Subject: Small metal-gear servo for our robot kits

Hello,

We build walking-robot and arm kits for a large toy group. Plastic gears strip in children's hands, so we want a metal-gear digital servo for the next range, 120,000 a year. The group reopens our price every spring. This is a mid-priced product: cost matters a great deal, but not at the price of returns. Standard parts that several suppliers can offer would help us in those talks.

On a two-cell pack (7.4 V) it should pull 4.5 kg on a 10 mm horn at stall, for at least 1.5 seconds, and hold a third of that for long. Unloaded, it should turn 60° in 0.10 s. We need 270° of travel, with no more than 1.5° of free play at the horn. It must run on anything from 4.8 to 8.4 V; weaker and slower at the bottom end is fine.

It has to drop into our existing frames. These are 2 mm plate with a cut-out of 37.5 x 15.5 mm and four screws on 43 x 7.5 mm, centred on the cut-out, for 4 mm holes in the servo. The output axis sits 6.4 mm from the middle of that pattern, toward the end where the lead comes out. There is room for 23 mm below the plate's top face and 16 mm above it. Our horns have the usual 25-tooth, 5.9 mm spline and an M3 screw.

The receiver sends pulses of 500 to 2,500 microseconds every 20 ms. Its header has three 0.64 mm square pins at 2.54 mm pitch: ground, supply, signal.

An arm carries up to six servos, so please keep each one under 28 g. They see dust and an occasional splash, never immersion.

Regards,
Purchasing, robot kits

## Design

## What the frame and the horn demand

4.5 kg at 10 mm is 0.44 N·m, and it also pulls sideways on the shaft with about 45 N. 60° in 0.10 s is 100 rpm. The cut-out leaves a body about 15 mm wide, so the gears get a room 13.2 mm wide inside the cover. That width, with the fixed output axis, decides most of the layout.

## Fitting 215:1 into a 13 mm room

A small brushed motor gives 2.9 N·mm at 1.4 A. With 72% efficiency over the train, 0.44 N·m needs a ratio of at least 211.

| Choice | Taken | Alternative | Why it loses |
|---|---|---|---|
| Stages | Four: 50/9, 30/9, 31/8, 30/10 = 215 | Three | After a 3:1 last stage, two stages of 8.5:1 remain. A 68-tooth wheel is 13.6 mm at its pitch circle even at module 0.2 |
| Gear pins | Zigzag, at y = -1.3 and 1.7 | Straight row | From the fixed output axis, the first wheel would reach 18.4 mm from the middle; the outer wall is at 18 |
| Motor | Brushed | Brushless | Needs a three-phase driver and rotor sensing, which this duty does not repay |
| Wheels | Brass, with only the third in steel | All in steel | Stronger, but slower to cut; kept as the remedy if other teeth fail |
| Middle case | Glass-filled nylon | Aluminium | Walls and deck alone are 1.9 cm³, so it adds at least 2.5 g, and only 0.4 g is in hand |

The motor stands under the deck, beside the position sensor. Its pinion comes up between the first and third gears. The wheels overlap in plan and pass at different levels, with 0.3 mm between the first wheel's hub and the second wheel.

## Torque and speed from motor to horn

- **Torque:** 2.9 N·mm × 215 × 0.72 = 0.45 N·m. The controller limits the motor to 1.4 A, which needs 1.4 × 4.3 Ω = 6.0 V at the brushes. We estimate 6.5 V at the plug.
- **Speed:** 100 rpm × 215 = 21,500 rpm. The motor runs free at 26,000 rpm on 6 V, or about 32,000 on 7.4 V.
- **Heat:** stall makes 1.4² × 4.3 = 8.4 W. After 2 s the controller allows a third of the current: 0.9 W and 0.15 N·m.

## Teeth that carry the stall

Modules rise with the load: 0.2, 0.3, 0.3 and 0.4. Pinions are shifted outward and wheels inward by the same amount, which limits undercut on 8 to 10 teeth and keeps the centre distances.

The third wheel is the hardest worked. It carries 0.16 N·m, or 34 N at its 4.65 mm pitch radius. With all of that on one tooth's tip, the root sees 6 × 34 × 0.64 / (2.3 × 0.44²) ≈ 290 MPa, against a yield near 310 for brass, which would leave nothing for a blow on the horn. Its 2.3 mm face cannot grow much, because the output wheel is 0.5 mm below it and the second wheel 0.45 mm above. So it is cut from heat-treated 42CrMo4, which yields near 900 MPa.

The output wheel stays brass. By the same sum its teeth see 6 × 75 × 0.91 / (5.4 × 0.6²) ≈ 210 MPa. A groove 2 mm deep in each face saves 0.9 g and leaves a 1.1 mm rim under the teeth, more than their own height, on a 1.4 mm web.

The steel pinions run on hardened pins and have toothed stubs pressed into the wheels, so the teeth themselves key each pair. The third pin is 1.5 mm. The output mesh pushes on it with 80 N, 2.8 mm above the deck seat and 7.6 mm below the closed part of the cover's socket. That is 160 N·mm, or 490 MPa, and the other mesh adds about a fifth. A 1.2 mm pin would see twice as much; it serves the first two gears.

The motor pinion's root circle is 1.5 mm, the same as the motor shaft. No bore fits inside the teeth, so they are solid and stand on a 2.6 mm shank pressed onto the shaft.

## Holding the output shaft against the horn's pull

Two ball bearings sit 11.65 mm apart. The horn pulls 7 mm above the upper one, and the 80 N tooth force acts 4.15 mm above the lower one. At the worst angles the upper bearing carries 72 + 28 = 100 N and the lower 27 + 51 = 78 N. Both are catalogue sizes, 6 x 10 x 2.5 and 5 x 8 x 2; their static ratings must be confirmed with the chosen supplier.

The upper bearing slides on over the 5.9 mm spline, down to a collar. Below, a 330° potentiometer reads the shaft's angle. Its split shaft springs against two flats in the gear, so that joint adds no play.

## A case in three layers

The bottom cover closes the board's room. The middle case locates motor, sensor, pins and lower bearing. The gear cover holds the pins' upper ends, the upper bearing and the ears. The horn's pull twists each ear with 45 × 14.1 / 2 = 320 N·mm, about 15 MPa of shear at its 15 x 2.2 root.

Four 1.4 x 20 screws run from below through the two lower layers and grip 4 mm in the gear cover. The walls are 0.85 to 0.95 mm with 0.55° of draft, so the body is widest, 15.3 mm, at the lower seam.

| Pieces | Material | Process and what it asks |
|---|---|---|
| Three case parts | PA6-GF30 | Injection moulded; draft, even walls |
| Output gear | Brass C360 | Turned, with a groove in each face, hobbed, broached; a neck where the spline broach runs out |
| Second wheel | Brass C360 | Turned, broached, hobbed |
| Third wheel | 42CrMo4, heat-treated | Turned, broached and hobbed from tempered bar; slower than brass, but no hardening distorts the teeth afterwards |
| First wheel, motor pinion | Brass C360 | Turned; module 0.2 teeth form-broached, being too fine for our hobs |
| Three pinions | 16MnCr5 | Turned, hobbed, thinly case-hardened; bores sized before hardening |
| Control board | FR4 | Two layers, parts reflowed |
| Grommet | TPE | Moulded, with a slide for the ribbon |
| Motor, potentiometer, bearings, pins, screws, plug | – | Bought |

## Board and lead

The board lies along the bottom, with the motor's tags soldered straight into it. It carries the controller, a regulator and an H-bridge with a current shunt. Three thin wires rise to the sensor in a loop, long enough to solder them before motor and board go into the case. The three-core ribbon leaves through the grommet, whose inner flange takes a pull on the lead.

## Assembly and service

1. Press pins and lower bearing into the deck, then screw in the sensor from below.
2. Press the pinion onto the motor's shaft. Solder motor, sensor wires and lead, with the grommet threaded on, to the board. Glue the motor between its cradles and seat the grommet.
3. From above, fit the output gear, third, first and second gears, then the upper bearing. Grease them and fit the gear cover.
4. Turn over, fit the bottom cover, drive four screws and test.

Gears can be replaced after removing the four screws. The motor is glued and soldered, so it is replaced together with case and board.

## Check against the email

- **Stall, 4.5 kg at 10 mm for 1.5 s:** 0.45 against 0.44 N·m, for 2 s. That is 2% in hand on an assumed efficiency; to be tested. If it falls short, the current limit must rise.
- **A third for long:** 0.15 N·m; to be tested, since the nylon case sheds heat poorly.
- **0.10 s per 60°:** the motor has speed in hand; to be tested.
- **270° travel:** the gears turn freely and the sensor reads 330°, but the limits lie in the controller's software; to be tested. There is no mechanical stop.
- **Free play 1.5°:** estimated at 1.2° on exact centres; to be tested. Centres 0.04 mm too wide add 0.3° at the output mesh and 0.1° at the next, making 1.6°, so the moulds must be tuned closer on that side.
- **4.8 to 8.4 V:** to be tested; the bridge's switching needs an oscilloscope on the first boards.
- **Pulses and plug:** the plug is met, with sockets for 0.64 mm pins at 2.54 mm in the header's order; the pulse range is to be tested with the controller's software.
- **Frame:** the ears match the screws, with 4 mm holes on 43 x 7.5 mm, the output axis lies 6.4 mm toward the lead end, and body and grommet take 37.3 x 15.3 mm of the 37.5 x 15.5 mm cut-out. That leaves no room for the ribbon beside the grommet, so the servo must go in tipped, lead end first; to be tested in a real frame.
- **Room below and above:** met, 20.4 of 23 mm and 14.1 of 16 mm.
- **Spline and M3 screw:** met, 25 teeth on 5.9 mm and an M3 thread 6 mm deep.
- **Under 28 g:** 27.6 g on paper: 7.9 g of brass gears, 1.7 g of steel ones, 7.8 g of bought parts, 7.2 g of case, and about 1 g of board and 2 g of lead. Without the output wheel's grooves, and with a 6.4 mm hub on the first wheel instead of 5 mm, it would be 28.8 g. The 0.4 g in hand rests on the estimates for board and lead, so the first servos must be weighed with their leads. A shorter lead is the reserve, at the cost of reach.
- **Dust and splashes:** to be tested. Seams are stepped, but there is no gasket and no shaft seal, and a 0.6 mm gap round the shaft leads to an open bearing. If dirt gets in, a seal must be added there.
- **Price:** not costed, nor is making 120,000 a year planned. Bearings and plug are standard; the pins and case screws are in less common sizes, which suppliers must confirm. Motor and potentiometer still need several sources.
- **Returns:** life isn't shown. Stall bends the output wheel's teeth beyond brass's fatigue strength of about 140 MPa, so repeated stalls must be run; steel is the remedy.

Two weak spots remain. Nothing guards the gears against a blow on the horn, since the current limit caps only the motor's own torque. Children would strip a brass third wheel, hence its steel; blows on the horn must show whether the brass output wheel holds too. And the gear meshes want moulded centres within about 0.04 mm, so the moulds must be tuned on first parts.

Still open:

- **Blows on the horn:** hold up release until the gears have passed them.
- **Weight:** holds up release until a complete servo weighs under 28 g.
- **Leaded brass:** C360 is about 3% lead, and the spline stands outside the case. The buyer must say whether the toy rules allow it; if not, the gear needs another alloy.

design.py (build123d, millimetres) builds the pieces and their assembly, and ends with product, the parts list, where each made piece names the folder of its shop programs. Part 1 of 2:

FILE: design.py
"""Metal gear digital servo, under 28 g: 4.5 kg cm, 0.10 s per 60 degrees, 270 degrees of travel."""
from math import acos, atan2, cos, degrees, pi, prod, radians, sin, sqrt, tan
from typing import NamedTuple

from build123d import *


# The servo's own frame: X along the case toward the lead, Y across it, Z up from the bottom cover.
# Sizes that end in _Z are levels in it; gears and shafts keep those levels about their own axes.

# ---- Case, with stepped seams and no gasket or shaft ring: it keeps out splashes at most
LENGTH, WIDTH, HEIGHT = 36, 15, 30
CORNER_R, EDGE_R, INSIDE_R = 0.8, 0.2, 0.3
DRAFT = 0.55
SLOPE = tan(radians(DRAFT))
BASE_Z, DECK_Z = 2, 17  # the two seams
FLARE = (DECK_Z - BASE_Z) * SLOPE  # the middle case widens by its draft toward the bottom cover
WALL, COVER_WALL, ROOF = 0.95, 0.85, 0.9
LIP_W, LIP_H, LIP_PLAY = 0.6, 0.7, 0.1
LEAD_IN, RELIEF = 0.3, 0.2
RIB, RIB_ROOT_Y = 0.9, WIDTH / 2 - 0.5
GRIP = 0.02  # pads and ribs that centre a piece are that tight on it
LIP_PAD_L, LIP_PAD_X = 2, 13  # six pads on the deck's lip centre the gear cover

# ---- Case screws
SCREW_D, SCREW_L = 1.4, 20
SCREW_HEAD_D, SCREW_HEAD_H = 2.2, 0.5  # low heads, which lie deep in their notches
SCREW_CLEAR_D, SCREW_PILOT_D = 1.6, 1.15
SCREW_INSET = 1.55
SCREW_PITCHES = (LENGTH - 2 * SCREW_INSET, WIDTH - 2 * SCREW_INSET)
POST_R, COVER_POST_R = 1.6, 1.4  # corner posts round the screws
NOTCH_R, NOTCH_Z = 1.3, 1  # corner notch round each screw head

# ---- Gear cover; the ears take four screws on 43 x 7.5, over a frame cut-out of 37.5 x 15.5, which lets the grommet pass
EAR_Z, EAR_T, EAR_SPAN, EAR_R = 20.4, 2.2, 49.2, 0.7
EAR_HOLE_D, EAR_SLOT_W, EAR_PITCHES = 4, 2.5, (43, 7.5)
REBATE_L, REBATE_DEPTH = 0.9, 0.2  # the step at each corner under the ears
SHOULDER_Z, FLANK_Z, SHOULDER_R = 26.4, 29.5, 0.4
SHOULDER_KNEES = [(-10.1, 28.6), (-9.3, FLANK_Z), (9.7, FLANK_Z)]
HUMP_W, HUMP_KNEE_R = 13.2, 0.5
HUMP_SIDE = [(-16.6, 26.3), (-14.2, HEIGHT), (13.6, HEIGHT), (16.3, 26.5)]
RING_D, RING_H, SHAFT_HOLE_D = 11.7, 0.4, 6.4
LABEL_X, LABEL_L, LABEL_H, LABEL_RIM, LABEL_DEPTH = -7.1, 8.8, 0.3, 0.4, 0.2
DIMPLE_D, DIMPLE_DEPTH, PIP_D = 1.6, 0.35, 0.6
CEILING_Z = HEIGHT - ROOF


# ---- Gear train: 50/9 x 30/9 x 31/8 x 30/10 = 215 to 1
class Teeth(NamedTuple):
    count: int
    module: float
    shift: float
    tip_d: float

    @property
    def root_d(self):
        return self.module * (self.count - 2.5 + 2 * self.shift)


PRESSURE_ANGLE, BACKLASH = 20, 0.015  # off each gear; with the play of bores and bearings the output loses 1.2 degrees
MOTOR_PINION, WHEEL_1 = Teeth(9, 0.2, 0.5, 2.35), Teeth(50, 0.2, -0.5, 10.2)
PINION_1, WHEEL_2 = Teeth(9, 0.3, 0.45, 3.5), Teeth(30, 0.3, -0.45, 9.3)
PINION_2, WHEEL_3 = Teeth(8, 0.3, 0.45, 3.2), Teeth(31, 0.3, -0.45, 9.55)
PINION_3, OUTPUT_WHEEL = Teeth(10, 0.4, 0.4, 5.1), Teeth(30, 0.4, -0.4, 12.5)
STAGES = [(PINION_3, OUTPUT_WHEEL), (PINION_2, WHEEL_3), (PINION_1, WHEEL_2), (MOTOR_PINION, WHEEL_1)]
STAGE_RATIOS = [wheel.count / pinion.count for pinion, wheel in STAGES]
RATIO = prod(STAGE_RATIOS)


def next_axis(axis, y, stage, side):
    """The place of a stage's pinion on the line y: one centre distance from its wheel's axis, to that side along X."""
    pinion, wheel = stage
    distance = pinion.module * (pinion.count + wheel.count) / 2
    return axis[0] + side * sqrt(distance**2 - (y - axis[1]) ** 2), y


OUTPUT_AT = (6.4, 0)
NEAR_ROW_Y, FAR_ROW_Y = -1.3, 1.7  # the pins stand in a zigzag
GEAR_3_AT = next_axis(OUTPUT_AT, NEAR_ROW_Y, STAGES[0], -1)
GEAR_2_AT = next_axis(GEAR_3_AT, FAR_ROW_Y, STAGES[1], -1)
GEAR_1_AT = next_axis(GEAR_2_AT, NEAR_ROW_Y, STAGES[2], -1)
MOTOR_AT = next_axis(GEAR_1_AT, NEAR_ROW_Y, STAGES[3], 1)

# Each steel pinion has a stub with shortened teeth, pressed up to its shoulder into a countersunk, toothed hole in its wheel.
STUB_PRESS, STUB_SINK, END_PLAY, BREAK = 0.02, 0.05, 0.1, 0.1
STEEL_PRESS = 0.012  # in the third wheel, whose steel gives less than brass
BORE_PLAY = 0.03  # the bores are too small to grind, so they are sized before hardening and pressing
PIN_D, PIN_L, PIN_TOP_Z = 1.2, 12, 29  # gears 1 and 2
PIN_3_D, PIN_3_L, PIN_3_TOP_Z = 1.5, 13, 28.5
PIN_PRESS = 0.012  # the pins are pressed into the deck; their sockets in the cover are size on size
PIN_END_ROOM = 0.3  # over each pin, so that a long one never props the cover
SOCKET_BAND, SEAT_BAND = (-0.03, 0.05), (-0.04, 0.06)  # under and over, on the pins' moulded sockets and the bearings' seats
MOTOR_PINION_Z = (21.2, 22.7)
WHEEL_1_Z, HUB_D, HUB_Z = (21.5, 22.6), 5, 25.65
HUB_GRIP_L, NOSE_D = 2.4, 2.2  # under its grip the stub is a plain nose, which guides it into the hub
PINION_1_Z, STUB_1_D, PILOT_1_D = (21.4, 27.55), 2.8, 2.4
WHEEL_2_Z, RECESS_2_D = (25.95, 27.45), 6.2
PINION_2_Z, STUB_2_D, PILOT_2_D = (23, 27.15), 2.8, 2.4
HEEL_D, HEEL_H = 1.9, 0.2  # gear 2 bears on its post with a plain heel, inside the roots of its teeth
WHEEL_3_Z, RECESS_3_D = (23.2, 25.5), 7.4
PINION_3_Z, STUB_3_D, PILOT_3_D = (17.4, 24.5), 4.6, 3.8

# ---- Output gear, with the standard 25T servo spline of 5.9 and its M3 horn screw
SPLINE_TEETH, SPLINE_D, SPLINE_ROOT_D, SPLINE_LAND = 25, 5.9, 5.3, 0.16
SPLINE_Z, SPLINE_CHAMFER, SPLINE_FOOT_CHAMFER = (30.8, 34.5), 0.4, 0.25
HORN_THREAD_D, HORN_PITCH, HORN_THREAD_L, HORN_DRILL_L, HORN_SINK_D = 3, 0.5, 6, 8, 3.5
OUTPUT_WHEEL_Z = (17.3, 22.7)
GROOVE_D, GROOVE_DEPTH = (6.6, 8.4), 2  # a groove in each face saves weight; the upper one's tool must pass the collar
WAIST_D, NECK_D = 5.9, 5.2
COLLAR_D, COLLAR_H = 6.4, 0.5
UPPER_BEARING, UPPER_BEARING_Z = (6, 10, 2.5), 26.3  # MR106: bore, outside, width
LOWER_BEARING, LOWER_BEARING_Z = (5, 8, 2), 14.9  # MR85
JOURNAL_PLAY, SHAFT_END_PLAY = 0.005, 0.2  # both bearings slide on by hand, so no press goes through their balls
BEARING_PRESS = 0.02  # the lower bearing is pressed into the deck; the upper one's pocket is size on size
POCKET_Z = UPPER_BEARING_Z + UPPER_BEARING[2] + SHAFT_END_PLAY
THRUST_D = 5.7  # shoulder on the lower bearing's inner ring
DRIVE_D, DRIVE_FLATS, DRIVE_DEPTH = 3.2, 2.37, 3.6  # the sensor's split shaft springs against these flats, and is free along them
DRIVE_DRILL_D, DRIVE_DRILL_L = 2.3, 8  # with room for twice the broach's chips

# ---- Deck
DECK_T = 1
PLATFORM_X, PLATFORM_W, PLATFORM_Z, PLATFORM_R = (-16.8, -3.6), 12.6, 20.7, (5.2, 3)
PAD_D, BOSS_D = 2.6, 3  # thrust pads and socket bosses of the pins
PINION_WAY_D, GEAR_GAP = 3.1, 0.3

# ---- Board
BOARD_T, BOARD_X, BOARD_W = 0.8, (-13, 15.9), 11.6
BOARD_TOP_Z = BASE_Z + BOARD_T
BOARD_NECK_X, BOARD_NECK_W = 14, 7
HOLD_DOWN_X, HOLD_DOWN_Y = 12.3, 5.2
BOARD_POSTS = [(x, y, z) for x, z in ((-11.8, BASE_Z - RELIEF), (HOLD_DOWN_X, BASE_Z)) for y in (-4.6, 4.6)]  # their tips
LEAD_PADS, LEAD_HOLE_D = [(14.3, y) for y in (-1.7, 0, 1.7)], 0.8  # ground, supply, signal
SENSOR_PADS, SENSOR_HOLE_D = [(x, -4.6) for x in (6.8, 8.4, 10)], 0.6  # ground, wiper, 3.3 V
TAG_HOLE_D = 1.2

# ---- Motor, frame size N10: centred by its bush, keyed by ribs on its flats, and glued between two cradles
MOTOR_D, MOTOR_FLATS, MOTOR_L, MOTOR_CAP_L = 12, 10, 12, 2
MOTOR_BUSH_D, MOTOR_BUSH_H, MOTOR_SHAFT_D, MOTOR_PRESS = 4, 0.6, 1.5, 0.02
MOTOR_TAG, MOTOR_TAG_PITCH = (0.3, 1, 1.3), 8.8
MOTOR_FACE_Z = BOARD_TOP_Z + MOTOR_L
MOTOR_PILOT_Z = MOTOR_FACE_Z + MOTOR_BUSH_H + RELIEF
MOTOR_PILOT_BAND = (-0.03, 0.045)  # under and over
MOTOR_SEAT_D, MOTOR_RIB_PITCH, MOTOR_RIB_Z = 5.8, 4.6, 8
CRADLE_W, CRADLE_T, GLUE_GAP = 5.6, 1.1, 0.03
MOTOR_TAGS = [(MOTOR_AT[0] + side * MOTOR_TAG_PITCH / 2, MOTOR_AT[1]) for side in (-1, 1)]
# The motor's pinion is solid, on a stiff shank that reaches down to the bush and takes the press.
SHANK_D, SHANK_Z, SHANK_NECK_D = 2.6, (MOTOR_PILOT_Z, 20.3), 1.4
SHANK_BORE_L, SHANK_DRILL_D, SHANK_DRILL_L = 2.3, 1.4, 3.3

# ---- Potentiometer: wedged between four ribs, and held on its seat by a flanged screw
POT_W, POT_Z, POT_BUSH_D, POT_BUSH_H = 9, (9.9, 13.9), 5, 0.6
POT_SHAFT_D, POT_FLATS, POT_SHAFT_Z = 3, 2.4, (10.7, 18.2)
POT_SLIT_W, POT_SLIT_L = 0.8, 5  # its two prongs take up the play, and slide in the gear under some 2 N
POT_LUG, POT_LUGS = (0.8, 0.3, 1.2), [(x, -3.4) for x in (-2, 0, 2)]
POT_RIB_PITCH, POT_BOSS_D, FIT = 5, 10, 0.05
POT_SCREW_D, POT_SCREW_L, POT_SCREW_PILOT_D, POT_FLANGE_D = 1.7, 5, 1.4, 5
POT_NIP = 0.03  # the boss ends short, so the flange bears on the sensor first
POT_SCREW_AT = (OUTPUT_AT[0] + POT_W / 2 + POT_SCREW_D + 2 * FIT, 0)

# ---- Lead, grommet and JR plug (three sockets for 0.64 square pins at 2.54 pitch)
CORE_D, SENSOR_WIRE_D = 1.3, 0.6
LOOP_X, LOOP_Y, LOOP_R, LOOP_LEVELS = (4.4, 13.8), 4.7, 2.8, (6.4, 5.7, 5)  # slack in the sensor's wires
GROMMET_NECK, GROMMET_RIM, GROMMET_IN, GROMMET_OUT = (5.6, 2.8), 0.7, 0.9, 1
TONGUE_H = 0.7  # the bottom cover's tongue enters the grommet's notch, so the cover shuts one way round only
NECK_SQUEEZE, RIBBON_SQUEEZE = 0.3, 0.2  # the grommet is that much larger than its notch, and its slot smaller than the ribbon
LEAD_NOTCH_H = TONGUE_H + GROMMET_NECK[1]
LEAD_Z = BASE_Z + TONGUE_H + GROMMET_NECK[1] / 2
PLUG_L, PLUG_W, PLUG_T, PLUG_REAR_L, PLUG_STEP, PLUG_PITCH = 14.5, 7.9, 2.5, 5, 0.15, 2.54
PLUG_CAVITY, PLUG_WINDOW_X, PLUG_LATCH, PLUG_BARB = 1.8, (5.4, 10.4), (2.6, 1.1, 0.35), 0.3
CONTACT_X, CONTACT_BOX, CONTACT_BOX_L, CONTACT_PIN, CRIMP_L = (2, 13.6), 1.7, 5.5, 0.64, 4
PLUG_AT, PLUG_TURN = (27.7, 41.8, 6.3), (120.5, 33, -27.5)
HANK = [
    (3.5, 24.1, 6.3, 83, 59), (4.0, 27.7, 4.1, 55, 67), (6.3, 30.3, 3.1, 50, 81), (10.5, 32.6, 3.1, 173, 80), (15.7, 33.8, 4.4, -179, 82),
    (21.5, 35.2, 4.6, 75, 86), (29.0, 39.1, 4.3, 20, 85), (34.7, 42.4, 3.5, 62, 85), (38.3, 42.6, 3.4, 53, 82), (39.6, 41.6, 3.3, 38, 79),
    (40.0, 38.8, 3.6, 37, 76), (38.6, 36.2, 4.2, 27, 84), (35.5, 34.2, 4.2, 165, 87), (29.0, 32.6, 4.4, 68, 80), (21.2, 31.8, 5.0, 77, 81),
    (16.3, 29.9, 5.9, 46, 74), (10.3, 26.2, 8.1, 46, 73), (6.8, 25.7, 8.8, 55, 81), (4.6, 26.9, 8.6, 117, 76), (4.1, 28.3, 8.1, 107, 67),
    (5.0, 31.4, 6.4, 78, 62), (7.5, 33.8, 5.0, 56, 72), (12.0, 35.2, 4.2, 65, 83), (19.7, 36.5, 3.8, -61, 79), (24.2, 38.4, 4.2, -78, 76),
    (29.4, 41.5, 3.9, -48, 65), (34.7, 45.3, 3.4, -56, 54), (37.5, 45.7, 2.9, -84, 53), (40.8, 44.3, 2.3, -87, 78), (42.4, 42.4, 2.0, 1, 73),
    (42.7, 40.3, 1.8, -22, 56), (41.5, 38.4, 1.5, -56, 40), (38.8, 37.2, 1.2, -78, 24), (32.2, 36.0, 1.2, -81, 24), (24.5, 34.9, 1.6, -78, 15),
    (18.1, 33.3, 2.2, -70, 11), (14.0, 31.0, 2.4, -51, 15), (10.3, 27.5, 4.3, -35, 12), (7.0, 23.5, 7.7, -34, 13), (5.4, 22.8, 10.0, -52, 25),
    (4.2, 23.5, 11.7, -52, 49), (4.0, 24.8, 12.4, -33, 56), (4.7, 26.8, 12.6, -23, 47), (7.1, 29.2, 11.5, -38, 40), (10.8, 30.4, 9.7, -55, 48),
    (17.1, 31.4, 7.9, -64, 50), (21.7, 33.2, 7.7, -84, 61), (22.7, 34.5, 8.4, -125, 63), (23.1, 36.6, 9.3, -155, 49), (22.3, 38.4, 9.2, -156, 32),
    (20.9, 39.4, 7.6, -155, 24), (19.4, 39.6, 4.2, -162, 19), (18.9, 38.4, 1.8, -175, 13), (18.8, 36.3, 0.9, -179, 5), (19.0, 32.0, 1.1, -172, -3),
    (19.3, 30.3, 2.6, -167, -1), (19.7, 29.3, 6.8, -162, 4), (19.8, 30.2, 9.6, -160, 17), (19.8, 31.5, 10.6, -168, 33), (19.9, 33.1, 10.5, 150, 47),
    (20.3, 35.0, 9.1, 86, 49), (21.5, 37.4, 7.1, 20, 52), (23.6, 39.1, 5.8, -38, 67), (25.5, 40.2, 6.0, -92, 62),
]

# ---- Ratings
TRAVEL, MASS_G = 270, 27.6
PAYLOAD_KG, HORN_R = 4.5, 10  # the stall rating, on the user's horn
SUPPLY_V, LIMIT_A = 8.4, 1.4  # the controller holds the motor to its stall current at 6 V
MOTOR_V, MOTOR_OHMS, MOTOR_NM = 6, 4.3, 0.0029  # at stall
EFFICIENCY = 0.72
STALL_NM = round(MOTOR_NM * LIMIT_A * MOTOR_OHMS / MOTOR_V * RATIO * EFFICIENCY, 2)  # 0.45 from 6.5 V up, and 0.33 at 4.8 V
SPEED = 600  # degrees a second, unloaded: 21500 rpm at the motor, which runs free at 26000 on 6 V

LOW = (Align.CENTER, Align.CENTER, Align.MIN)
HIGH = (Align.CENTER, Align.CENTER, Align.MAX)


def level(z):
    return Plane.XY.offset(z)


def polar(r, angle):
    return r * cos(angle), r * sin(angle)


def half_tooth(teeth, r):
    """Half the angle, in radians, that an involute tooth spans at radius r."""
    pressure = radians(PRESSURE_ANGLE)
    pitch_d = teeth.module * teeth.count
    thickness = teeth.module * (pi / 2 + 2 * teeth.shift * tan(pressure)) - BACKLASH
    roll = acos(min(pitch_d / 2 * cos(pressure) / r, 1))
    return thickness / pitch_d + (tan(pressure) - pressure) - (tan(roll) - roll)


def toothed(teeth, tip_d=None, root_d=None):
    """The outline of a spur gear with a tooth on +X."""
    tip, root = (tip_d or teeth.tip_d) / 2, (root_d or teeth.root_d) / 2
    base = teeth.module * teeth.count / 2 * cos(radians(PRESSURE_ANGLE))
    foot = base if base > root + 0.03 else root
    radii, step = (foot, (foot + tip) / 2, tip), 2 * pi / teeth.count
    with BuildSketch() as outline:
        with BuildLine():
            for turn in (k * step for k in range(teeth.count)):
                up, down = ([polar(r, turn + side * half_tooth(teeth, r)) for r in radii] for side in (-1, 1))
                start, end, following = (polar(root, a) for a in (turn - half_tooth(teeth, foot), turn + half_tooth(teeth, foot), turn + step - half_tooth(teeth, foot)))
                if foot > root:
                    Line(start, up[0])
                    Line(down[0], end)
                ThreePointArc(*up)
                ThreePointArc(up[2], polar(tip, turn), down[2])
                ThreePointArc(*down)
                ThreePointArc(end, polar(root, turn + step / 2), following)
        make_face()
    return outline.sketch


def case_plan(grow):
    """The outside of the case, grown from its size at the deck."""
    with BuildSketch() as plan:
        RectangleRounded(LENGTH + 2 * grow, WIDTH + 2 * grow, CORNER_R + grow)
    return plan.sketch


def corners(reach):
    """The four corners of the case, each reaching so far inward of its screw."""
    with BuildSketch() as plan:
        with GridLocations(SCREW_PITCHES[0] + 4, SCREW_PITCHES[1] + 4, 2, 2):
            RectangleRounded(4 + 2 * reach, 4 + 2 * reach, reach)
    return plan.sketch


def room_plan(inset, post_r, gap=0):
    """The inside of a wall that thick, round the corner posts, less a gap all round; its corners are rounded."""
    with BuildSketch() as plan:
        Rectangle(LENGTH - 2 * (inset + gap + INSIDE_R), WIDTH - 2 * (inset + gap + INSIDE_R))
        add(corners(post_r + gap + INSIDE_R), mode=Mode.SUBTRACT)
        offset(amount=INSIDE_R)
    return plan.sketch


def lip_plan(inset, post_r, break_at, break_size):
    """The locating lip that enters a wall that thick, with a break in it."""
    with BuildSketch() as plan:
        add(room_plan(inset, post_r, LIP_PLAY))
        add(room_plan(inset, post_r, LIP_PLAY + LIP_W), mode=Mode.SUBTRACT)
        with Locations(break_at):
            Rectangle(*break_size, mode=Mode.SUBTRACT)
    return plan.sketch


def platform_plan(inset):
    with BuildSketch() as plan:
        with Locations((sum(PLATFORM_X) / 2, 0)):
            Rectangle(PLATFORM_X[1] - PLATFORM_X[0] - 2 * inset, PLATFORM_W - 2 * inset)
        fillet(plan.vertices().group_by(Axis.X)[0], PLATFORM_R[0] - inset)
        fillet(plan.vertices().group_by(Axis.X)[-1], PLATFORM_R[1] - inset)
    return plan.sketch


def rib_plan(xs, y_from, y_to):
    with BuildSketch() as plan:
        with Locations([(x, (y_from + y_to) / 2) for x in xs]):
            Rectangle(RIB, abs(y_to - y_from))
    return plan.sketch


def gripping_ribs(xs, y, across, seat_z, tip_z):
    """Ribs on both side walls under the deck; by their draft they wedge a body that is so wide, about y, as it reaches its seat."""
    under_z = DECK_Z - DECK_T
    reach = across / 2 - GRIP - (under_z - seat_z) * SLOPE
    return [rib for side in (-1, 1) for rib in drafted(rib_plan(xs, y + side * reach, side * RIB_ROOT_Y), under_z, tip_z)]


def cradle(side, root_z):
    """A curved wall round one end of the motor's can, with room for the glue."""
    inner_r = MOTOR_D / 2 + GLUE_GAP - (root_z - MOTOR_FACE_Z) * SLOPE
    with BuildSketch() as plan:
        with Locations(MOTOR_AT):
            Circle(inner_r + CRADLE_T)
            Circle(inner_r, mode=Mode.SUBTRACT)
            with Locations((side * MOTOR_D / 2, 0)):
                Rectangle(MOTOR_D, CRADLE_W, mode=Mode.INTERSECT)
    return drafted(plan.sketch, root_z, MOTOR_RIB_Z)


def lip_pad():
    """A pad of the deck's lip, with its lead-in; it looks along +Y."""
    with BuildPart() as pad:
        with BuildSketch(Plane.YZ):
            Polygon((-LIP_W, 0), (GRIP, 0), (GRIP, LIP_H - LEAD_IN), (-2 * LIP_PLAY, LIP_H), (-LIP_W, LIP_H), align=None)
        extrude(amount=LIP_PAD_L / 2, both=True)
    return pad.part


def flatted(d, flats):
    with BuildSketch() as section:
        Circle(d / 2)
        Rectangle(d + 1, flats, mode=Mode.INTERSECT)
    return section.sketch


def turned(points):
    """Half a section through (diameter, level) points, for a revolve about Z."""
    with BuildSketch(Plane.XZ) as section:
        with BuildLine():
            Polyline([(d / 2, z) for d, z in points], close=True)
        make_face()
    return section.sketch


def drafted(plan, root_z, tip_z, tip_r=0):
    """A prism of that plan at its root, which narrows by the draft toward its tip, where its edges may be rounded."""
    root = Plane((0, 0, root_z), z_dir=(0, 0, tip_z - root_z))
    prisms = []
    for face in (level(root_z) * plan).faces():
        with BuildPart() as prism:
            extrude(face, abs(tip_z - root_z), root.z_dir)
            draft([f for f in prism.faces() if abs(f.normal_at().Z) < 0.5], root, DRAFT)
            if tip_r:
                fillet(prism.faces().sort_by(root.location.z_axis)[-1].edges(), tip_r)
        prisms.append(prism.part)
    return prisms


def boss(at, d, root_z, tip_z, mode=Mode.ADD):
    """A drafted round boss or bore, d across at its tip."""
    root_r = d / 2 + abs(tip_z - root_z) * SLOPE
    with Locations((*at, min(root_z, tip_z))):
        Cone(*((root_r, d / 2) if tip_z > root_z else (d / 2, root_r)), abs(tip_z - root_z), align=LOW, mode=mode)


def socket(at, d, mouth_z, floor_z, lead_in=LEAD_IN):
    """A plain seat with a lead-in chamfer at its mouth."""
    way = 1 if floor_z > mouth_z else -1
    section = turned([(0, mouth_z), (d + 1.2 * lead_in, mouth_z), (d, mouth_z + way * lead_in), (d, floor_z), (0, floor_z)])
    revolve(Pos(*at) * section, Axis((*at, 0), (0, 0, 1)), mode=Mode.SUBTRACT)


def make_bottom_cover():
    inset = WALL - FLARE
    with BuildPart() as cover:
        add(drafted(case_plan(FLARE), BASE_Z, 0, EDGE_R))
        extrude(corners(NOTCH_R), NOTCH_Z, mode=Mode.SUBTRACT)
        add(drafted(room_plan(inset, POST_R, LIP_PLAY + LIP_W), BASE_Z, ROOF, EDGE_R), mode=Mode.SUBTRACT)
        extrude(level(BASE_Z) * lip_plan(inset, POST_R, (LENGTH / 2, 0), (4, WIDTH)), LIP_H)
        for x, y, tip_z in BOARD_POSTS:  # the board lies on two; those under the motor end short, and only back it up
            boss((x, y), 1.2, ROOF, tip_z)
        with Locations((LENGTH / 2 + FLARE - WALL / 2, 0, BASE_Z)):
            Box(WALL, GROMMET_NECK[0] - 2 * LIP_PLAY, TONGUE_H, align=LOW)
        with GridLocations(*SCREW_PITCHES, 2, 2):
            Cylinder(SCREW_CLEAR_D / 2, BASE_Z, align=LOW, mode=Mode.SUBTRACT)
    return cover.part


def make_middle_case():
    under_z, wall_x, wall_y = DECK_Z - DECK_T, LENGTH / 2 - COVER_WALL, WIDTH / 2 - COVER_WALL
    motor_ribs = [MOTOR_AT[0] + side * MOTOR_RIB_PITCH / 2 for side in (-1, 1)]
    pot_ribs = [OUTPUT_AT[0] + side * POT_RIB_PITCH / 2 for side in (-1, 1)]
    pin_z, pin_3_z = PIN_TOP_Z - PIN_L, PIN_3_TOP_Z - PIN_3_L
    pads = [Pos(x, side * wall_y, DECK_Z) * Rot(Z=90 - 90 * side) for x in (-LIP_PAD_X, LIP_PAD_X) for side in (-1, 1)]
    pads += [Pos(side * wall_x, 0, DECK_Z) * Rot(Z=-90 * side) for side in (-1, 1)]
    with BuildPart() as case:
        add(drafted(case_plan(FLARE), BASE_Z, DECK_Z))
        # Above the deck: the lip, broken beside the output gear, and the platform of gears 1 and 2
        extrude(level(DECK_Z) * lip_plan(COVER_WALL, COVER_POST_R, OUTPUT_AT, (5.4, WIDTH)), LIP_H)
        with Locations(pads):
            add(lip_pad())
        add(drafted(platform_plan(0), DECK_Z, PLATFORM_Z, EDGE_R))
        boss(GEAR_1_AT, PAD_D, PLATFORM_Z, PINION_1_Z[0] - END_PLAY)
        with BuildSketch(mode=Mode.PRIVATE) as post:  # gear 2's thrust post, cut back for gear 1's wheel
            with Locations(GEAR_2_AT):
                Circle(BOSS_D / 2)
            with Locations(GEAR_1_AT):
                Circle(WHEEL_1.tip_d / 2 + 2 * GEAR_GAP, mode=Mode.SUBTRACT)
        add(drafted(post.sketch, PLATFORM_Z, PINION_2_Z[0] - END_PLAY))
        # The room below the deck, and the platform cored out from it
        add(drafted(room_plan(WALL - FLARE, POST_R), BASE_Z, under_z, EDGE_R), mode=Mode.SUBTRACT)
        with BuildSketch(mode=Mode.PRIVATE) as hollow:
            add(platform_plan(DECK_T))
            with Locations(GEAR_3_AT):
                Circle(PINION_3.tip_d / 2 + GEAR_GAP + DECK_T, mode=Mode.SUBTRACT)
            add(rib_plan(motor_ribs[:1], MOTOR_AT[1] + MOTOR_FLATS / 2 - 2 * FIT, RIB_ROOT_Y), mode=Mode.SUBTRACT)
        add(drafted(hollow.sketch, under_z, PLATFORM_Z - DECK_T), mode=Mode.SUBTRACT)
        # Seats of the motor, the pins, the lower bearing and the sensor
        boss(MOTOR_AT, MOTOR_SEAT_D, PLATFORM_Z - DECK_T, MOTOR_FACE_Z)
        boss(GEAR_3_AT, BOSS_D + 0.4, under_z, MOTOR_FACE_Z)
        boss(GEAR_2_AT, BOSS_D, PLATFORM_Z - DECK_T, pin_z - 0.8)
        boss(GEAR_1_AT, BOSS_D, PLATFORM_Z - DECK_T, MOTOR_FACE_Z)
        boss(OUTPUT_AT, POT_BOSS_D, under_z, POT_Z[1])
        boss(POT_SCREW_AT, 2 * POT_SCREW_D, under_z, POT_Z[0] + POT_NIP)
        # Cradles and ribs that hold the motor, the sensor and the board
        add(cradle(-1, PLATFORM_Z - DECK_T) + cradle(1, under_z))
        with Locations((OUTPUT_AT[0] - POT_BOSS_D / 2, MOTOR_AT[1], POT_Z[1])):  # web from the cradle to the sensor's seat
            Box(1.6, CRADLE_W - 1, under_z - POT_Z[1], align=LOW)
        add(gripping_ribs(motor_ribs, MOTOR_AT[1], MOTOR_FLATS, MOTOR_FACE_Z, MOTOR_RIB_Z))
        add(gripping_ribs(pot_ribs, OUTPUT_AT[1], POT_W, POT_Z[1] - 1, POT_Z[0] + 1))
        for side in (-1, 1):
            add(drafted(rib_plan([HOLD_DOWN_X], side * HOLD_DOWN_Y, side * RIB_ROOT_Y), under_z, BOARD_TOP_Z + RELIEF))
        # The well of gear 3's pinion, and the way of the motor's pinion, which opens into it
        boss(GEAR_3_AT, PINION_3.tip_d + 2 * GEAR_GAP, PLATFORM_Z, DECK_Z, Mode.SUBTRACT)
        boss(GEAR_3_AT, BOSS_D, DECK_Z, PINION_3_Z[0] - END_PLAY)
        socket(MOTOR_AT, MOTOR_BUSH_D, MOTOR_FACE_Z, MOTOR_PILOT_Z, BREAK)
        boss(MOTOR_AT, PINION_WAY_D, PLATFORM_Z, MOTOR_FACE_Z, Mode.SUBTRACT)
        with BuildSketch(mode=Mode.PRIVATE) as opening:
            with Locations((MOTOR_AT[0] + 1.2, MOTOR_AT[1])):
                Rectangle(1.6, 2.4)
        add(drafted(opening.sketch, PLATFORM_Z, DECK_Z), mode=Mode.SUBTRACT)
        socket(GEAR_1_AT, PIN_D - PIN_PRESS, PINION_1_Z[0] - END_PLAY, pin_z)
        socket(GEAR_2_AT, PIN_D - PIN_PRESS, PINION_2_Z[0] - END_PLAY, pin_z, BREAK)
        socket(GEAR_3_AT, PIN_3_D - PIN_PRESS, PINION_3_Z[0] - END_PLAY, pin_3_z, RELIEF)
        socket(OUTPUT_AT, LOWER_BEARING[1] - BEARING_PRESS, DECK_Z, LOWER_BEARING_Z)
        boss(OUTPUT_AT, LOWER_BEARING[1] - 0.9, LOWER_BEARING_Z, LOWER_BEARING_Z - RELIEF, Mode.SUBTRACT)
        socket(OUTPUT_AT, POT_BUSH_D + FIT, POT_Z[1], LOWER_BEARING_Z)
        socket(POT_SCREW_AT, POT_SCREW_PILOT_D, POT_Z[0] + POT_NIP, POT_Z[0] + POT_SCREW_L + 0.8)
        with Locations((LENGTH / 2, 0, BASE_Z)):  # notch for the grommet and the bottom cover's tongue
            Box(3, GROMMET_NECK[0], LEAD_NOTCH_H, align=LOW, mode=Mode.SUBTRACT)
        for place in GridLocations(*SCREW_PITCHES, 2, 2).locations:  # drafted from both ends to the middle
            for mouth_z in (BASE_Z, DECK_Z):
                boss((place.position.X, place.position.Y), SCREW_CLEAR_D, mouth_z, (BASE_Z + DECK_Z) / 2, Mode.SUBTRACT)
    return case.part


def shoulder_side(drop):
    """The gear cover's flank seen from the side, lowered by drop."""
    end = LENGTH / 2 + 1
    outline = [(-end, DECK_Z), (-end, SHOULDER_Z - drop - 0.3), *((x + drop / 3 * (x < 0), z - drop) for x, z in SHOULDER_KNEES), (end, SHOULDER_Z - drop - 0.4), (end, DECK_Z)]
    with BuildSketch(Plane.XZ) as side:
        with BuildLine():
            Polyline(outline, close=True)
        make_face()
    return side.sketch


def hump(inset):
    """The narrower ridge on the gear cover, with its sloping ends, or the room inside it."""
    (x0, z0), (x1, z1), (x2, _), (x3, z3) = HUMP_SIDE
    foot_z, top_z = SHOULDER_Z - 1, z1 - inset
    with BuildPart() as ridge:
        for z in (foot_z, top_z):
            left = x1 - (z1 - z) * (x1 - x0) / (z1 - z0) + 1.2 * inset
            right = x2 + (z1 - z) * (x3 - x2) / (z1 - z3) - 1.2 * inset
            with BuildSketch(level(z)):
                with Locations(((left + right) / 2, 0)):
                    Rectangle(right - left, HUMP_W - 2 * inset + 2 * (top_z - z) * 2 * SLOPE)
        loft(ruled=True)
        fillet(ridge.faces().sort_by(Axis.Z)[-1].edges().filter_by(Axis.Y), HUMP_KNEE_R)
        fillet([e for e in ridge.edges() if e.center().Z > foot_z + 0.1 and abs(e.center().Y) > 1], INSIDE_R if inset else EDGE_R)
    return ridge.part


def cover_room():
    """The inside of the gear cover."""
    with BuildPart() as room:
        extrude(shoulder_side(ROOF), WIDTH, both=True)
        add(hump(ROOF))
        add(drafted(room_plan(COVER_WALL, COVER_POST_R), DECK_Z, HEIGHT), mode=Mode.INTERSECT)
    return room.part


def make_gear_cover():
    swell = (EAR_Z - DECK_Z) * SLOPE  # the mould parts under the ears
    with BuildPart() as cover:
        add(drafted(case_plan(swell), EAR_Z, HEIGHT))
        extrude(shoulder_side(0), WIDTH, both=True, mode=Mode.INTERSECT)
        fillet([e for e in cover.edges() if e.bounding_box().min.Z > SHOULDER_Z - 1 and (abs(e.center().Y) > 1 or abs(e.center().X) > LENGTH / 2 - 1)], SHOULDER_R)
        with BuildSketch(mode=Mode.PRIVATE) as skirt:
            RectangleRounded(LENGTH + 2 * swell, WIDTH + 2 * (swell - REBATE_DEPTH), CORNER_R - REBATE_DEPTH)
            Rectangle(LENGTH + 2 * (swell - REBATE_L), WIDTH + 2 * swell)
        add(drafted(skirt.sketch, EAR_Z, DECK_Z))
        add(hump(0))
        # Ears, each with two holes that open to its end
        with BuildSketch(mode=Mode.PRIVATE) as ears:
            RectangleRounded(EAR_SPAN, WIDTH + 2 * swell, EAR_R)
        add(drafted(ears.sketch, EAR_Z, EAR_Z + EAR_T, EDGE_R))
        with BuildSketch(Plane.XZ):  # blends at the roots of the ears
            with Locations((0, EAR_Z + EAR_T + INSIDE_R)):
                Rectangle(LENGTH + 2 * INSIDE_R, INSIDE_R, align=(Align.CENTER, Align.MAX))
                with GridLocations(LENGTH + 2 * INSIDE_R, 0, 2, 1):
                    Circle(INSIDE_R, mode=Mode.SUBTRACT)
        extrude(amount=WIDTH / 2 - CORNER_R, both=True)
        with BuildSketch(level(EAR_Z)):
            with GridLocations(*EAR_PITCHES, 2, 2):
                Circle(EAR_HOLE_D / 2)
            with GridLocations(EAR_PITCHES[0] + EAR_HOLE_D, EAR_PITCHES[1], 2, 2):
                Rectangle(EAR_HOLE_D, EAR_SLOT_W)
        extrude(amount=EAR_T, mode=Mode.SUBTRACT)
        # Ring round the shaft, label frame and its dimple
        with Locations((*OUTPUT_AT, HEIGHT)):
            Cylinder(RING_D / 2, RING_H, align=LOW)
        fillet(cover.faces().sort_by(Axis.Z)[-1].edges(), RING_H - 0.1)
        with Locations((LABEL_X, 0, HEIGHT - EDGE_R)):
            Box(LABEL_L, HUMP_W, LABEL_H + EDGE_R, align=LOW)
        with Locations((LABEL_X, 0, HEIGHT + LABEL_H)):
            Box(LABEL_L - 2 * LABEL_RIM, HUMP_W - 2 * LABEL_RIM, LABEL_DEPTH, align=HIGH, mode=Mode.SUBTRACT)
        with Locations((LABEL_X, 0, HEIGHT + LABEL_H - LABEL_DEPTH)):
            Cone(DIMPLE_D / 2 - 0.2, DIMPLE_D / 2, DIMPLE_DEPTH, align=HIGH, mode=Mode.SUBTRACT)
            Cone(PIP_D / 2 + 0.05, PIP_D / 2, DIMPLE_DEPTH, align=HIGH)
        # Inside: the bearing's pocket, tied to the walls, and a socket for each pin
        add(cover_room(), mode=Mode.SUBTRACT)
        boss(OUTPUT_AT, UPPER_BEARING[1] + 2 * ROOF, CEILING_Z, UPPER_BEARING_Z)
        with Locations((*OUTPUT_AT, UPPER_BEARING_Z)):
            Box(5, HUMP_W + 0.4, FLANK_Z - 0.3 - UPPER_BEARING_Z, align=LOW)
        with Locations((GEAR_3_AT[0] + 1.5, GEAR_3_AT[1], UPPER_BEARING_Z)):
            Box(3, 2.4, CEILING_Z - UPPER_BEARING_Z, align=LOW)
        boss(GEAR_3_AT, BOSS_D + 0.4, CEILING_Z, PINION_3_Z[1] + END_PLAY)
        boss(GEAR_2_AT, WHEEL_2.tip_d + GEAR_GAP, PINION_3_Z[1], WHEEL_2_Z[1] + 2 * END_PLAY, Mode.SUBTRACT)
        with BuildSketch(level(PINION_3_Z[1])):  # where gear 2's wheel would leave only a film round pin 3, the boss is open
            SlotArc(Edge.make_line(GEAR_3_AT, GEAR_2_AT), PIN_3_D / 2)
        extrude(amount=WHEEL_2_Z[1] + 2 * END_PLAY - PINION_3_Z[1], mode=Mode.SUBTRACT)
        boss(GEAR_2_AT, BOSS_D, CEILING_Z, PINION_2_Z[1] + END_PLAY)
        boss(GEAR_1_AT, BOSS_D, CEILING_Z, PINION_1_Z[1] + END_PLAY)
        socket(GEAR_1_AT, PIN_D, PINION_1_Z[1] + END_PLAY, PIN_TOP_Z + PIN_END_ROOM)
        socket(GEAR_2_AT, PIN_D, PINION_2_Z[1] + END_PLAY, PIN_TOP_Z + PIN_END_ROOM)
        socket(GEAR_3_AT, PIN_3_D, PINION_3_Z[1] + END_PLAY, PIN_3_TOP_Z + PIN_END_ROOM, 0.1)
        socket(OUTPUT_AT, UPPER_BEARING[1], UPPER_BEARING_Z, POCKET_Z)
        boss(OUTPUT_AT, UPPER_BEARING[1] - 1.1, UPPER_BEARING_Z, POCKET_Z + RELIEF, Mode.SUBTRACT)
        socket(OUTPUT_AT, SHAFT_HOLE_D, POCKET_Z + RELIEF, HEIGHT + RING_H)
        for place in GridLocations(*SCREW_PITCHES, 2, 2).locations:
            socket((place.position.X, place.position.Y), SCREW_PILOT_D, DECK_Z, NOTCH_Z + SCREW_L + 0.8)
    return cover.part


def output_profile():
    """The output gear's blank as (diameter, level), from the lower journal up to the spline's tip."""
    journal_d, seat_d = LOWER_BEARING[0] - JOURNAL_PLAY, UPPER_BEARING[0] - JOURNAL_PLAY
    thrust_z, seat_end_z, collar_z = LOWER_BEARING_Z + LOWER_BEARING[2], UPPER_BEARING_Z + UPPER_BEARING[2], UPPER_BEARING_Z - COLLAR_H
    (z0, z1), tip_d = OUTPUT_WHEEL_Z, OUTPUT_WHEEL.tip_d
    return [
        (journal_d - 2 * LEAD_IN, LOWER_BEARING_Z), (journal_d, LOWER_BEARING_Z + LEAD_IN), (journal_d, thrust_z), (THRUST_D, thrust_z),
        (THRUST_D, z0 + GROOVE_DEPTH), (GROOVE_D[1], z0 + GROOVE_DEPTH), (GROOVE_D[1], z0),
        (tip_d - 2 * BREAK, z0), (tip_d, z0 + BREAK), (tip_d, z1 - BREAK), (tip_d - 2 * BREAK, z1),
        (GROOVE_D[1], z1), (GROOVE_D[1], z1 - GROOVE_DEPTH), (GROOVE_D[0], z1 - GROOVE_DEPTH), (GROOVE_D[0], z1),
        (WAIST_D, z1), (WAIST_D, collar_z), (COLLAR_D, collar_z), (COLLAR_D, UPPER_BEARING_Z),
        (seat_d, UPPER_BEARING_Z), (seat_d, seat_end_z - LEAD_IN), (seat_d - LEAD_IN, seat_end_z), (NECK_D, seat_end_z), (NECK_D, SPLINE_Z[0]),
        (SPLINE_D - 2 * SPLINE_FOOT_CHAMFER, SPLINE_Z[0]), (SPLINE_D, SPLINE_Z[0] + SPLINE_FOOT_CHAMFER),
        (SPLINE_D, SPLINE_Z[1] - SPLINE_CHAMFER), (SPLINE_D - 2 * SPLINE_CHAMFER, SPLINE_Z[1])]


def tooth_gaps(teeth):
    """The ring of tooth gaps that is cut from a gear's blank."""
    with BuildSketch() as gaps:
        Circle(teeth.tip_d / 2 + 0.5)
        add(toothed(teeth, teeth.tip_d + 0.02), mode=Mode.SUBTRACT)
    return gaps.sketch


def spline_gaps():
    """The ring of vee grooves that is cut from the spline's blank."""
    depth, groove_w, root_w = (SPLINE_D - SPLINE_ROOT_D) / 2, pi * SPLINE_D / SPLINE_TEETH - SPLINE_LAND, SPLINE_LAND / 2
    mouth = (1.1 * depth, (root_w + 1.1 * (groove_w - root_w)) / 2)
    with BuildSketch() as gaps:
        Circle(SPLINE_D / 2 + 0.5)
        Circle(SPLINE_D / 2 + 0.01, mode=Mode.SUBTRACT)
        with PolarLocations(SPLINE_ROOT_D / 2, SPLINE_TEETH, 180 / SPLINE_TEETH):
            Polygon((0, -root_w / 2), (mouth[0], -mouth[1]), mouth, (0, root_w / 2), align=None)
    return gaps.sketch


def drilled(d, mouth_z, depth):
    """The section of a drilled hole with its point; a negative depth runs downward."""
    point = d / 2 / tan(radians(59)) * (1 if depth > 0 else -1)
    return turned([(0, mouth_z), (d, mouth_z), (d, mouth_z + depth), (0, mouth_z + depth + point)])


def spotted(d, mouth_z, way):
    """The section of a 90 degree countersink that runs up (1) or down (-1) from its mouth."""
    return turned([(0, mouth_z), (d, mouth_z), (0, mouth_z + way * d / 2)])


def make_output_gear():
    top_z = SPLINE_Z[1]
    with BuildPart() as gear:
        revolve(turned([(0, LOWER_BEARING_Z), *output_profile(), (0, top_z)]))
        extrude(level(OUTPUT_WHEEL_Z[0]) * tooth_gaps(OUTPUT_WHEEL), OUTPUT_WHEEL_Z[1] - OUTPUT_WHEEL_Z[0], mode=Mode.SUBTRACT)
        extrude(level(SPLINE_Z[0]) * spline_gaps(), top_z - SPLINE_Z[0], mode=Mode.SUBTRACT)
        revolve(drilled(HORN_THREAD_D - HORN_PITCH, top_z, -HORN_DRILL_L), mode=Mode.SUBTRACT)
        with Locations((0, 0, top_z)):
            CounterSinkHole(HORN_THREAD_D / 2, HORN_SINK_D / 2, HORN_THREAD_L, 90)
        revolve(drilled(DRIVE_DRILL_D, LOWER_BEARING_Z, DRIVE_DRILL_L), mode=Mode.SUBTRACT)
        revolve(spotted(DRIVE_D + LEAD_IN, LOWER_BEARING_Z, 1), mode=Mode.SUBTRACT)
        extrude(level(LOWER_BEARING_Z) * flatted(DRIVE_D, DRIVE_FLATS), DRIVE_DEPTH, mode=Mode.SUBTRACT)
    return gear.part


def rim(d, z0, z1):
    """A turned diameter with both edges broken."""
    return [(d - 2 * BREAK, z0), (d, z0 + BREAK), (d, z1 - BREAK), (d - 2 * BREAK, z1)]


def stub(d, end_z, shoulder_z):
    """A pinion's stub from its end, with a lead-in, to its shoulder."""
    return [(d - LEAD_IN, end_z), (d, end_z + (LEAD_IN if shoulder_z > end_z else -LEAD_IN)), (d, shoulder_z)]


# The turned blanks of the small gears, as (diameter, level) from bottom to top
MOTOR_PINION_BLANK = [*rim(SHANK_D, *SHANK_Z)[:2], (SHANK_D, SHANK_Z[1]), (SHANK_NECK_D, SHANK_Z[1]), (SHANK_NECK_D, MOTOR_PINION_Z[0]),
                      (MOTOR_PINION.tip_d, MOTOR_PINION_Z[0]), *rim(MOTOR_PINION.tip_d, *MOTOR_PINION_Z)[2:]]
PINION_1_BLANK = [*stub(NOSE_D, PINION_1_Z[0], HUB_Z - HUB_GRIP_L), *stub(STUB_1_D, HUB_Z - HUB_GRIP_L, HUB_Z),
                  (PINION_1.tip_d, HUB_Z), *rim(PINION_1.tip_d, HUB_Z, PINION_1_Z[1])[2:]]
PINION_2_BLANK = [(HEEL_D, PINION_2_Z[0]), (PINION_2.tip_d, PINION_2_Z[0] + HEEL_H), (PINION_2.tip_d, WHEEL_2_Z[0]), *stub(STUB_2_D, PINION_2_Z[1], WHEEL_2_Z[0])[::-1]]
PINION_3_BLANK = [*rim(PINION_3.tip_d, PINION_3_Z[0], WHEEL_3_Z[0])[:2], (PINION_3.tip_d, WHEEL_3_Z[0]), *stub(STUB_3_D, PINION_3_Z[1], WHEEL_3_Z[0])[::-1]]
WHEEL_1_BLANK = [*rim(WHEEL_1.tip_d, *WHEEL_1_Z), (HUB_D, WHEEL_1_Z[1]), *rim(HUB_D, WHEEL_1_Z[1], HUB_Z)[2:]]

WHEEL_2_BLANK = [*rim(WHEEL_2.tip_d, *WHEEL_2_Z), (RECESS_2_D, WHEEL_2_Z[1]), (RECESS_2_D, PINION_2_Z[1])]
WHEEL_3_BLANK = [*rim(WHEEL_3.tip_d, *WHEEL_3_Z), (RECESS_3_D, WHEEL_3_Z[1]), (RECESS_3_D - 2 * (WHEEL_3_Z[1] - PINION_3_Z[1]), PINION_3_Z[1])]


def spur_gear(blank, teeth, hole, *hollows):
    """A turned blank with its teeth, a hole of that outline through it, and turned hollows of those sections."""
    low, high = min(z for _, z in blank), max(z for _, z in blank)
    with BuildPart() as gear:
        revolve(turned([(0, blank[0][1]), *blank, (0, blank[-1][1])]))
        extrude(level(low) * tooth_gaps(teeth), high - low, mode=Mode.SUBTRACT)
        extrude(level(low) * hole, high - low, mode=Mode.SUBTRACT)
        for section in hollows:
            revolve(section, mode=Mode.SUBTRACT)
    return gear.part


def round_hole(d):
    with BuildSketch() as hole:
        Circle(d / 2)
    return hole.sketch


def stub_hole(pinion, stub_d, pilot_d, press=STUB_PRESS):
    """A wheel's toothed hole: the stub's outline, tight on tips and flanks, cut from a drilled pilot."""
    return toothed(pinion._replace(shift=pinion.shift - press / pinion.module), stub_d - press, pilot_d)


def make_motor_pinion():
    low, high = MOTOR_PINION_Z
    with BuildPart() as pinion:
        revolve(turned([(0, SHANK_Z[0]), *MOTOR_PINION_BLANK, (0, high)]))
        extrude(level(low) * tooth_gaps(MOTOR_PINION), high - low, mode=Mode.SUBTRACT)
        revolve(drilled(SHANK_DRILL_D, SHANK_Z[0], SHANK_DRILL_L), mode=Mode.SUBTRACT)
        revolve(spotted(MOTOR_SHAFT_D + LEAD_IN, SHANK_Z[0], 1), mode=Mode.SUBTRACT)
        extrude(level(SHANK_Z[0]) * round_hole(MOTOR_SHAFT_D - MOTOR_PRESS), SHANK_BORE_L, mode=Mode.SUBTRACT)
    return pinion.part


def make_pinion_1():
    return spur_gear(PINION_1_BLANK, PINION_1, round_hole(PIN_D + BORE_PLAY))


def make_pinion_2():
    return spur_gear(PINION_2_BLANK, PINION_2, round_hole(PIN_D + BORE_PLAY))


def make_pinion_3():
    return spur_gear(PINION_3_BLANK, PINION_3, round_hole(PIN_3_D + BORE_PLAY))


def make_wheel_1():
    return spur_gear(WHEEL_1_BLANK, WHEEL_1, stub_hole(PINION_1, STUB_1_D, PILOT_1_D), spotted(STUB_1_D + STUB_SINK, HUB_Z, -1))


def make_wheel_2():
    return spur_gear(WHEEL_2_BLANK, WHEEL_2, stub_hole(PINION_2, STUB_2_D, PILOT_2_D), spotted(STUB_2_D + STUB_SINK, WHEEL_2_Z[0], 1))


def make_wheel_3():
    return spur_gear(WHEEL_3_BLANK, WHEEL_3, stub_hole(PINION_3, STUB_3_D, PILOT_3_D, STEEL_PRESS), spotted(STUB_3_D + STUB_SINK, WHEEL_3_Z[0], 1))


def board_plan():
    with BuildSketch() as plan:
        for end, width in ((BOARD_NECK_X, BOARD_W), (BOARD_X[1], BOARD_NECK_W)):
            with Locations(((BOARD_X[0] + end) / 2, 0)):
                Rectangle(end - BOARD_X[0], width)
        fillet(plan.vertices(), 0.8)
        with Locations(MOTOR_AT):
            Circle(MOTOR_BUSH_D / 2 + 0.2, mode=Mode.SUBTRACT)
    return plan.sketch


def make_board():
    with BuildPart() as board:
        extrude(board_plan(), BOARD_T)
        for pads, d in ((LEAD_PADS, LEAD_HOLE_D), (SENSOR_PADS, SENSOR_HOLE_D), (MOTOR_TAGS, TAG_HOLE_D)):
            with Locations(pads):
                Hole(d / 2)
    return board.part


def ribbon_slot():
    with BuildSketch() as slot:
        SlotCenterToCenter(2 * CORE_D, CORE_D - RIBBON_SQUEEZE)
    return slot.sketch


def make_grommet():
    """Along X, from the wall's outer face; it grips the ribbon, and its inner flange takes a pull on the lead."""
    (neck_w, neck_h), neck_l = GROMMET_NECK, WALL + FIT
    with BuildPart() as grommet:
        with BuildSketch(Plane.YZ):
            RectangleRounded(neck_w + 2 * GROMMET_RIM, neck_h + 2 * GROMMET_RIM, 0.6)
        extrude(amount=GROMMET_OUT, taper=8)
        with BuildSketch(Plane.YZ):
            Rectangle(neck_w + NECK_SQUEEZE, neck_h + NECK_SQUEEZE)
        extrude(amount=-neck_l)
        with BuildSketch(Plane.YZ.offset(-neck_l)):
            RectangleRounded(neck_w + 2 * GROMMET_RIM, neck_h + 2 * GROMMET_RIM, 0.6)
        extrude(amount=-GROMMET_IN)
        extrude(Plane.YZ * ribbon_slot(), neck_l + GROMMET_IN, both=True, mode=Mode.SUBTRACT)
    return grommet.part


# ---- Bought parts
def make_motor():
    """The can, with its face on z = 0."""
    with BuildPart() as motor:
        extrude(flatted(MOTOR_D, MOTOR_FLATS), -MOTOR_L)
        fillet(motor.faces().sort_by(Axis.Z)[-1].edges(), 0.4)
        with BuildSketch(level(MOTOR_CAP_L - MOTOR_L)):  # seam of the brush cap
            Circle(MOTOR_D)
            add(flatted(MOTOR_D - 0.3, MOTOR_FLATS - 0.3), mode=Mode.SUBTRACT)
        extrude(amount=-0.15, mode=Mode.SUBTRACT)
        Cylinder(MOTOR_BUSH_D / 2, MOTOR_BUSH_H, align=LOW)
        with Locations((0, 0, -MOTOR_L)):
            Cylinder(MOTOR_BUSH_D / 2, MOTOR_BUSH_H, align=HIGH)
            with GridLocations(MOTOR_TAG_PITCH, 0, 2, 1):
                Box(*MOTOR_TAG, align=HIGH)
        with Locations((0, 0, MOTOR_BUSH_H)):
            Cylinder(MOTOR_SHAFT_D / 2 + 0.02, MOTOR_L + MOTOR_BUSH_H, align=HIGH, mode=Mode.SUBTRACT)
    return motor.part


def make_motor_shaft():
    with BuildPart() as shaft:
        with Locations((0, 0, 0.1 - MOTOR_L)):
            Cylinder(MOTOR_SHAFT_D / 2, SHANK_Z[0] + SHANK_BORE_L - BOARD_TOP_Z - 0.1, align=LOW)
        chamfer(shaft.edges().filter_by(GeomType.CIRCLE), BREAK)
    return shaft.part


def make_potentiometer():
    with BuildPart() as pot:
        with BuildSketch(level(POT_Z[0])):
            RectangleRounded(POT_W, POT_W, 0.8)
        extrude(amount=POT_Z[1] - POT_Z[0])
        chamfer(pot.faces().sort_by(Axis.Z)[-1].edges(), LEAD_IN)
        with Locations((0, 0, POT_Z[1])):
            Cylinder(POT_BUSH_D / 2, POT_BUSH_H, align=LOW)
        with Locations([(*lug, POT_Z[0]) for lug in POT_LUGS]):
            Box(*POT_LUG, align=HIGH)
        with Locations((0, 0, POT_SHAFT_Z[0] - FIT)):
            Cylinder(POT_SHAFT_D / 2 + 0.02, POT_W, align=LOW, mode=Mode.SUBTRACT)
    return pot.part


def make_potentiometer_shaft():
    flats_z = LOWER_BEARING_Z - RELIEF
    with BuildPart() as shaft:
        with Locations((0, 0, POT_SHAFT_Z[0])):
            Cylinder(POT_SHAFT_D / 2, flats_z - POT_SHAFT_Z[0], align=LOW)
        extrude(level(flats_z) * flatted(POT_SHAFT_D, POT_FLATS), POT_SHAFT_Z[1] - flats_z)
        chamfer(shaft.faces().sort_by(Axis.Z)[-1].edges().filter_by(GeomType.LINE), LEAD_IN)
        with Locations((0, 0, POT_SHAFT_Z[1])):
            Box(POT_SHAFT_D + 1, POT_SLIT_W, POT_SLIT_L, align=HIGH, mode=Mode.SUBTRACT)
    return shaft.part


def make_outer_ring(bore, outside, width):
    section = (outside - bore) / 2
    with BuildPart() as ring:
        Cylinder(outside / 2, width, align=LOW)
        chamfer(ring.edges().filter_by(GeomType.CIRCLE), 0.12)
        Cylinder(outside / 2 - 0.27 * section, width, align=LOW, mode=Mode.SUBTRACT)
        with Locations((0, 0, width / 2)):
            Torus((bore + outside) / 4, 0.3 * section + 0.02, mode=Mode.SUBTRACT)
    return ring.part


def make_inner_ring(bore, outside, width):
    """The inner ring with the balls and their cage."""
    section, track_r = (outside - bore) / 2, (bore + outside) / 4
    with BuildPart() as ring:
        with Locations((0, 0, width / 2)):
            Cylinder(track_r + 0.1 * section, 0.15 * width)
            Cylinder(track_r - 0.1 * section, 0.15 * width, mode=Mode.SUBTRACT)
            with PolarLocations(track_r, 11):
                Sphere(0.3 * section)
            Cylinder(bore / 2 + 0.27 * section, width)
            Cylinder(bore / 2, width, mode=Mode.SUBTRACT)
        chamfer(ring.edges().filter_by(GeomType.CIRCLE).filter_by(lambda edge: abs(edge.radius - bore / 2) < 0.01), BREAK)
    return ring.part


def make_pin(d, length):
    with BuildPart() as pin:
        Cylinder(d / 2, length, align=HIGH)
        chamfer(pin.edges().filter_by(GeomType.CIRCLE), d / 10)
    return pin.part


def make_screw(d, length, head_d, head_h, flange_d=0):
    """A thread-forming pan head screw with a cross recess; a flange is 0.4 thick."""
    with BuildPart() as screw:
        Cylinder(head_d / 2, head_h, align=LOW)
        fillet(screw.faces().sort_by(Axis.Z)[-1].edges(), head_h / 2)
        if flange_d:
            Cylinder(flange_d / 2, 0.4, align=LOW)
        Cylinder(d / 2, length, align=HIGH)
        chamfer(screw.faces().sort_by(Axis.Z)[0].edges(), d / 5)
        with Locations((0, 0, head_h)):
            for turn in (0, 90):
                Box(0.55 * head_d, 0.25 * d, 0.45 * d, rotation=(0, 0, turn), align=HIGH, mode=Mode.SUBTRACT)
    return screw.part


def make_plug_housing():
    """Along X from the wire end; the latch windows face +Z."""
    window_l = PLUG_WINDOW_X[1] - PLUG_WINDOW_X[0]
    with BuildPart() as plug:
        with BuildSketch(Plane.YZ):
            Rectangle(PLUG_W, PLUG_T)
        extrude(amount=PLUG_L)
        chamfer(plug.edges().filter_by(Axis.X).group_by(Axis.Z)[0], 0.4)  # the polarising chamfers
        chamfer(plug.faces().sort_by(Axis.X)[-1].edges(), 0.15)
        with BuildSketch(Plane.YZ):
            Rectangle(PLUG_W + 2 * PLUG_STEP, PLUG_T + 2 * PLUG_STEP)
        extrude(amount=PLUG_REAR_L)
        for size, length in ((PLUG_CAVITY, CONTACT_X[1] + FIT), (1, PLUG_L)):
            with BuildSketch(Plane.YZ):
                with GridLocations(PLUG_PITCH, 0, 3, 1):
                    Rectangle(size, size)
            extrude(amount=length, mode=Mode.SUBTRACT)
        with Locations((sum(PLUG_WINDOW_X) / 2, 0, 0)), GridLocations(0, PLUG_PITCH, 1, 3):
            Box(window_l, PLUG_CAVITY, PLUG_T, align=LOW, mode=Mode.SUBTRACT)
        with Locations((PLUG_WINDOW_X[0] + PLUG_LATCH[0] / 2, 0, PLUG_T / 2)), GridLocations(0, PLUG_PITCH, 1, 3):
            Box(*PLUG_LATCH, align=HIGH)
        with BuildSketch(Plane.XZ):  # each latch's barb drops behind the box of its contact
            tip_x, under_z = PLUG_WINDOW_X[0] + PLUG_LATCH[0], PLUG_T / 2 - PLUG_LATCH[2]
            Polygon((tip_x - 4 * PLUG_BARB, under_z), (tip_x, CONTACT_BOX / 2 - PLUG_BARB), (tip_x, under_z), align=None)
        barb = extrude(amount=PLUG_LATCH[1] / 2, both=True)
        with GridLocations(0, 2 * PLUG_PITCH, 1, 2):
            add(barb)
    return plug.part
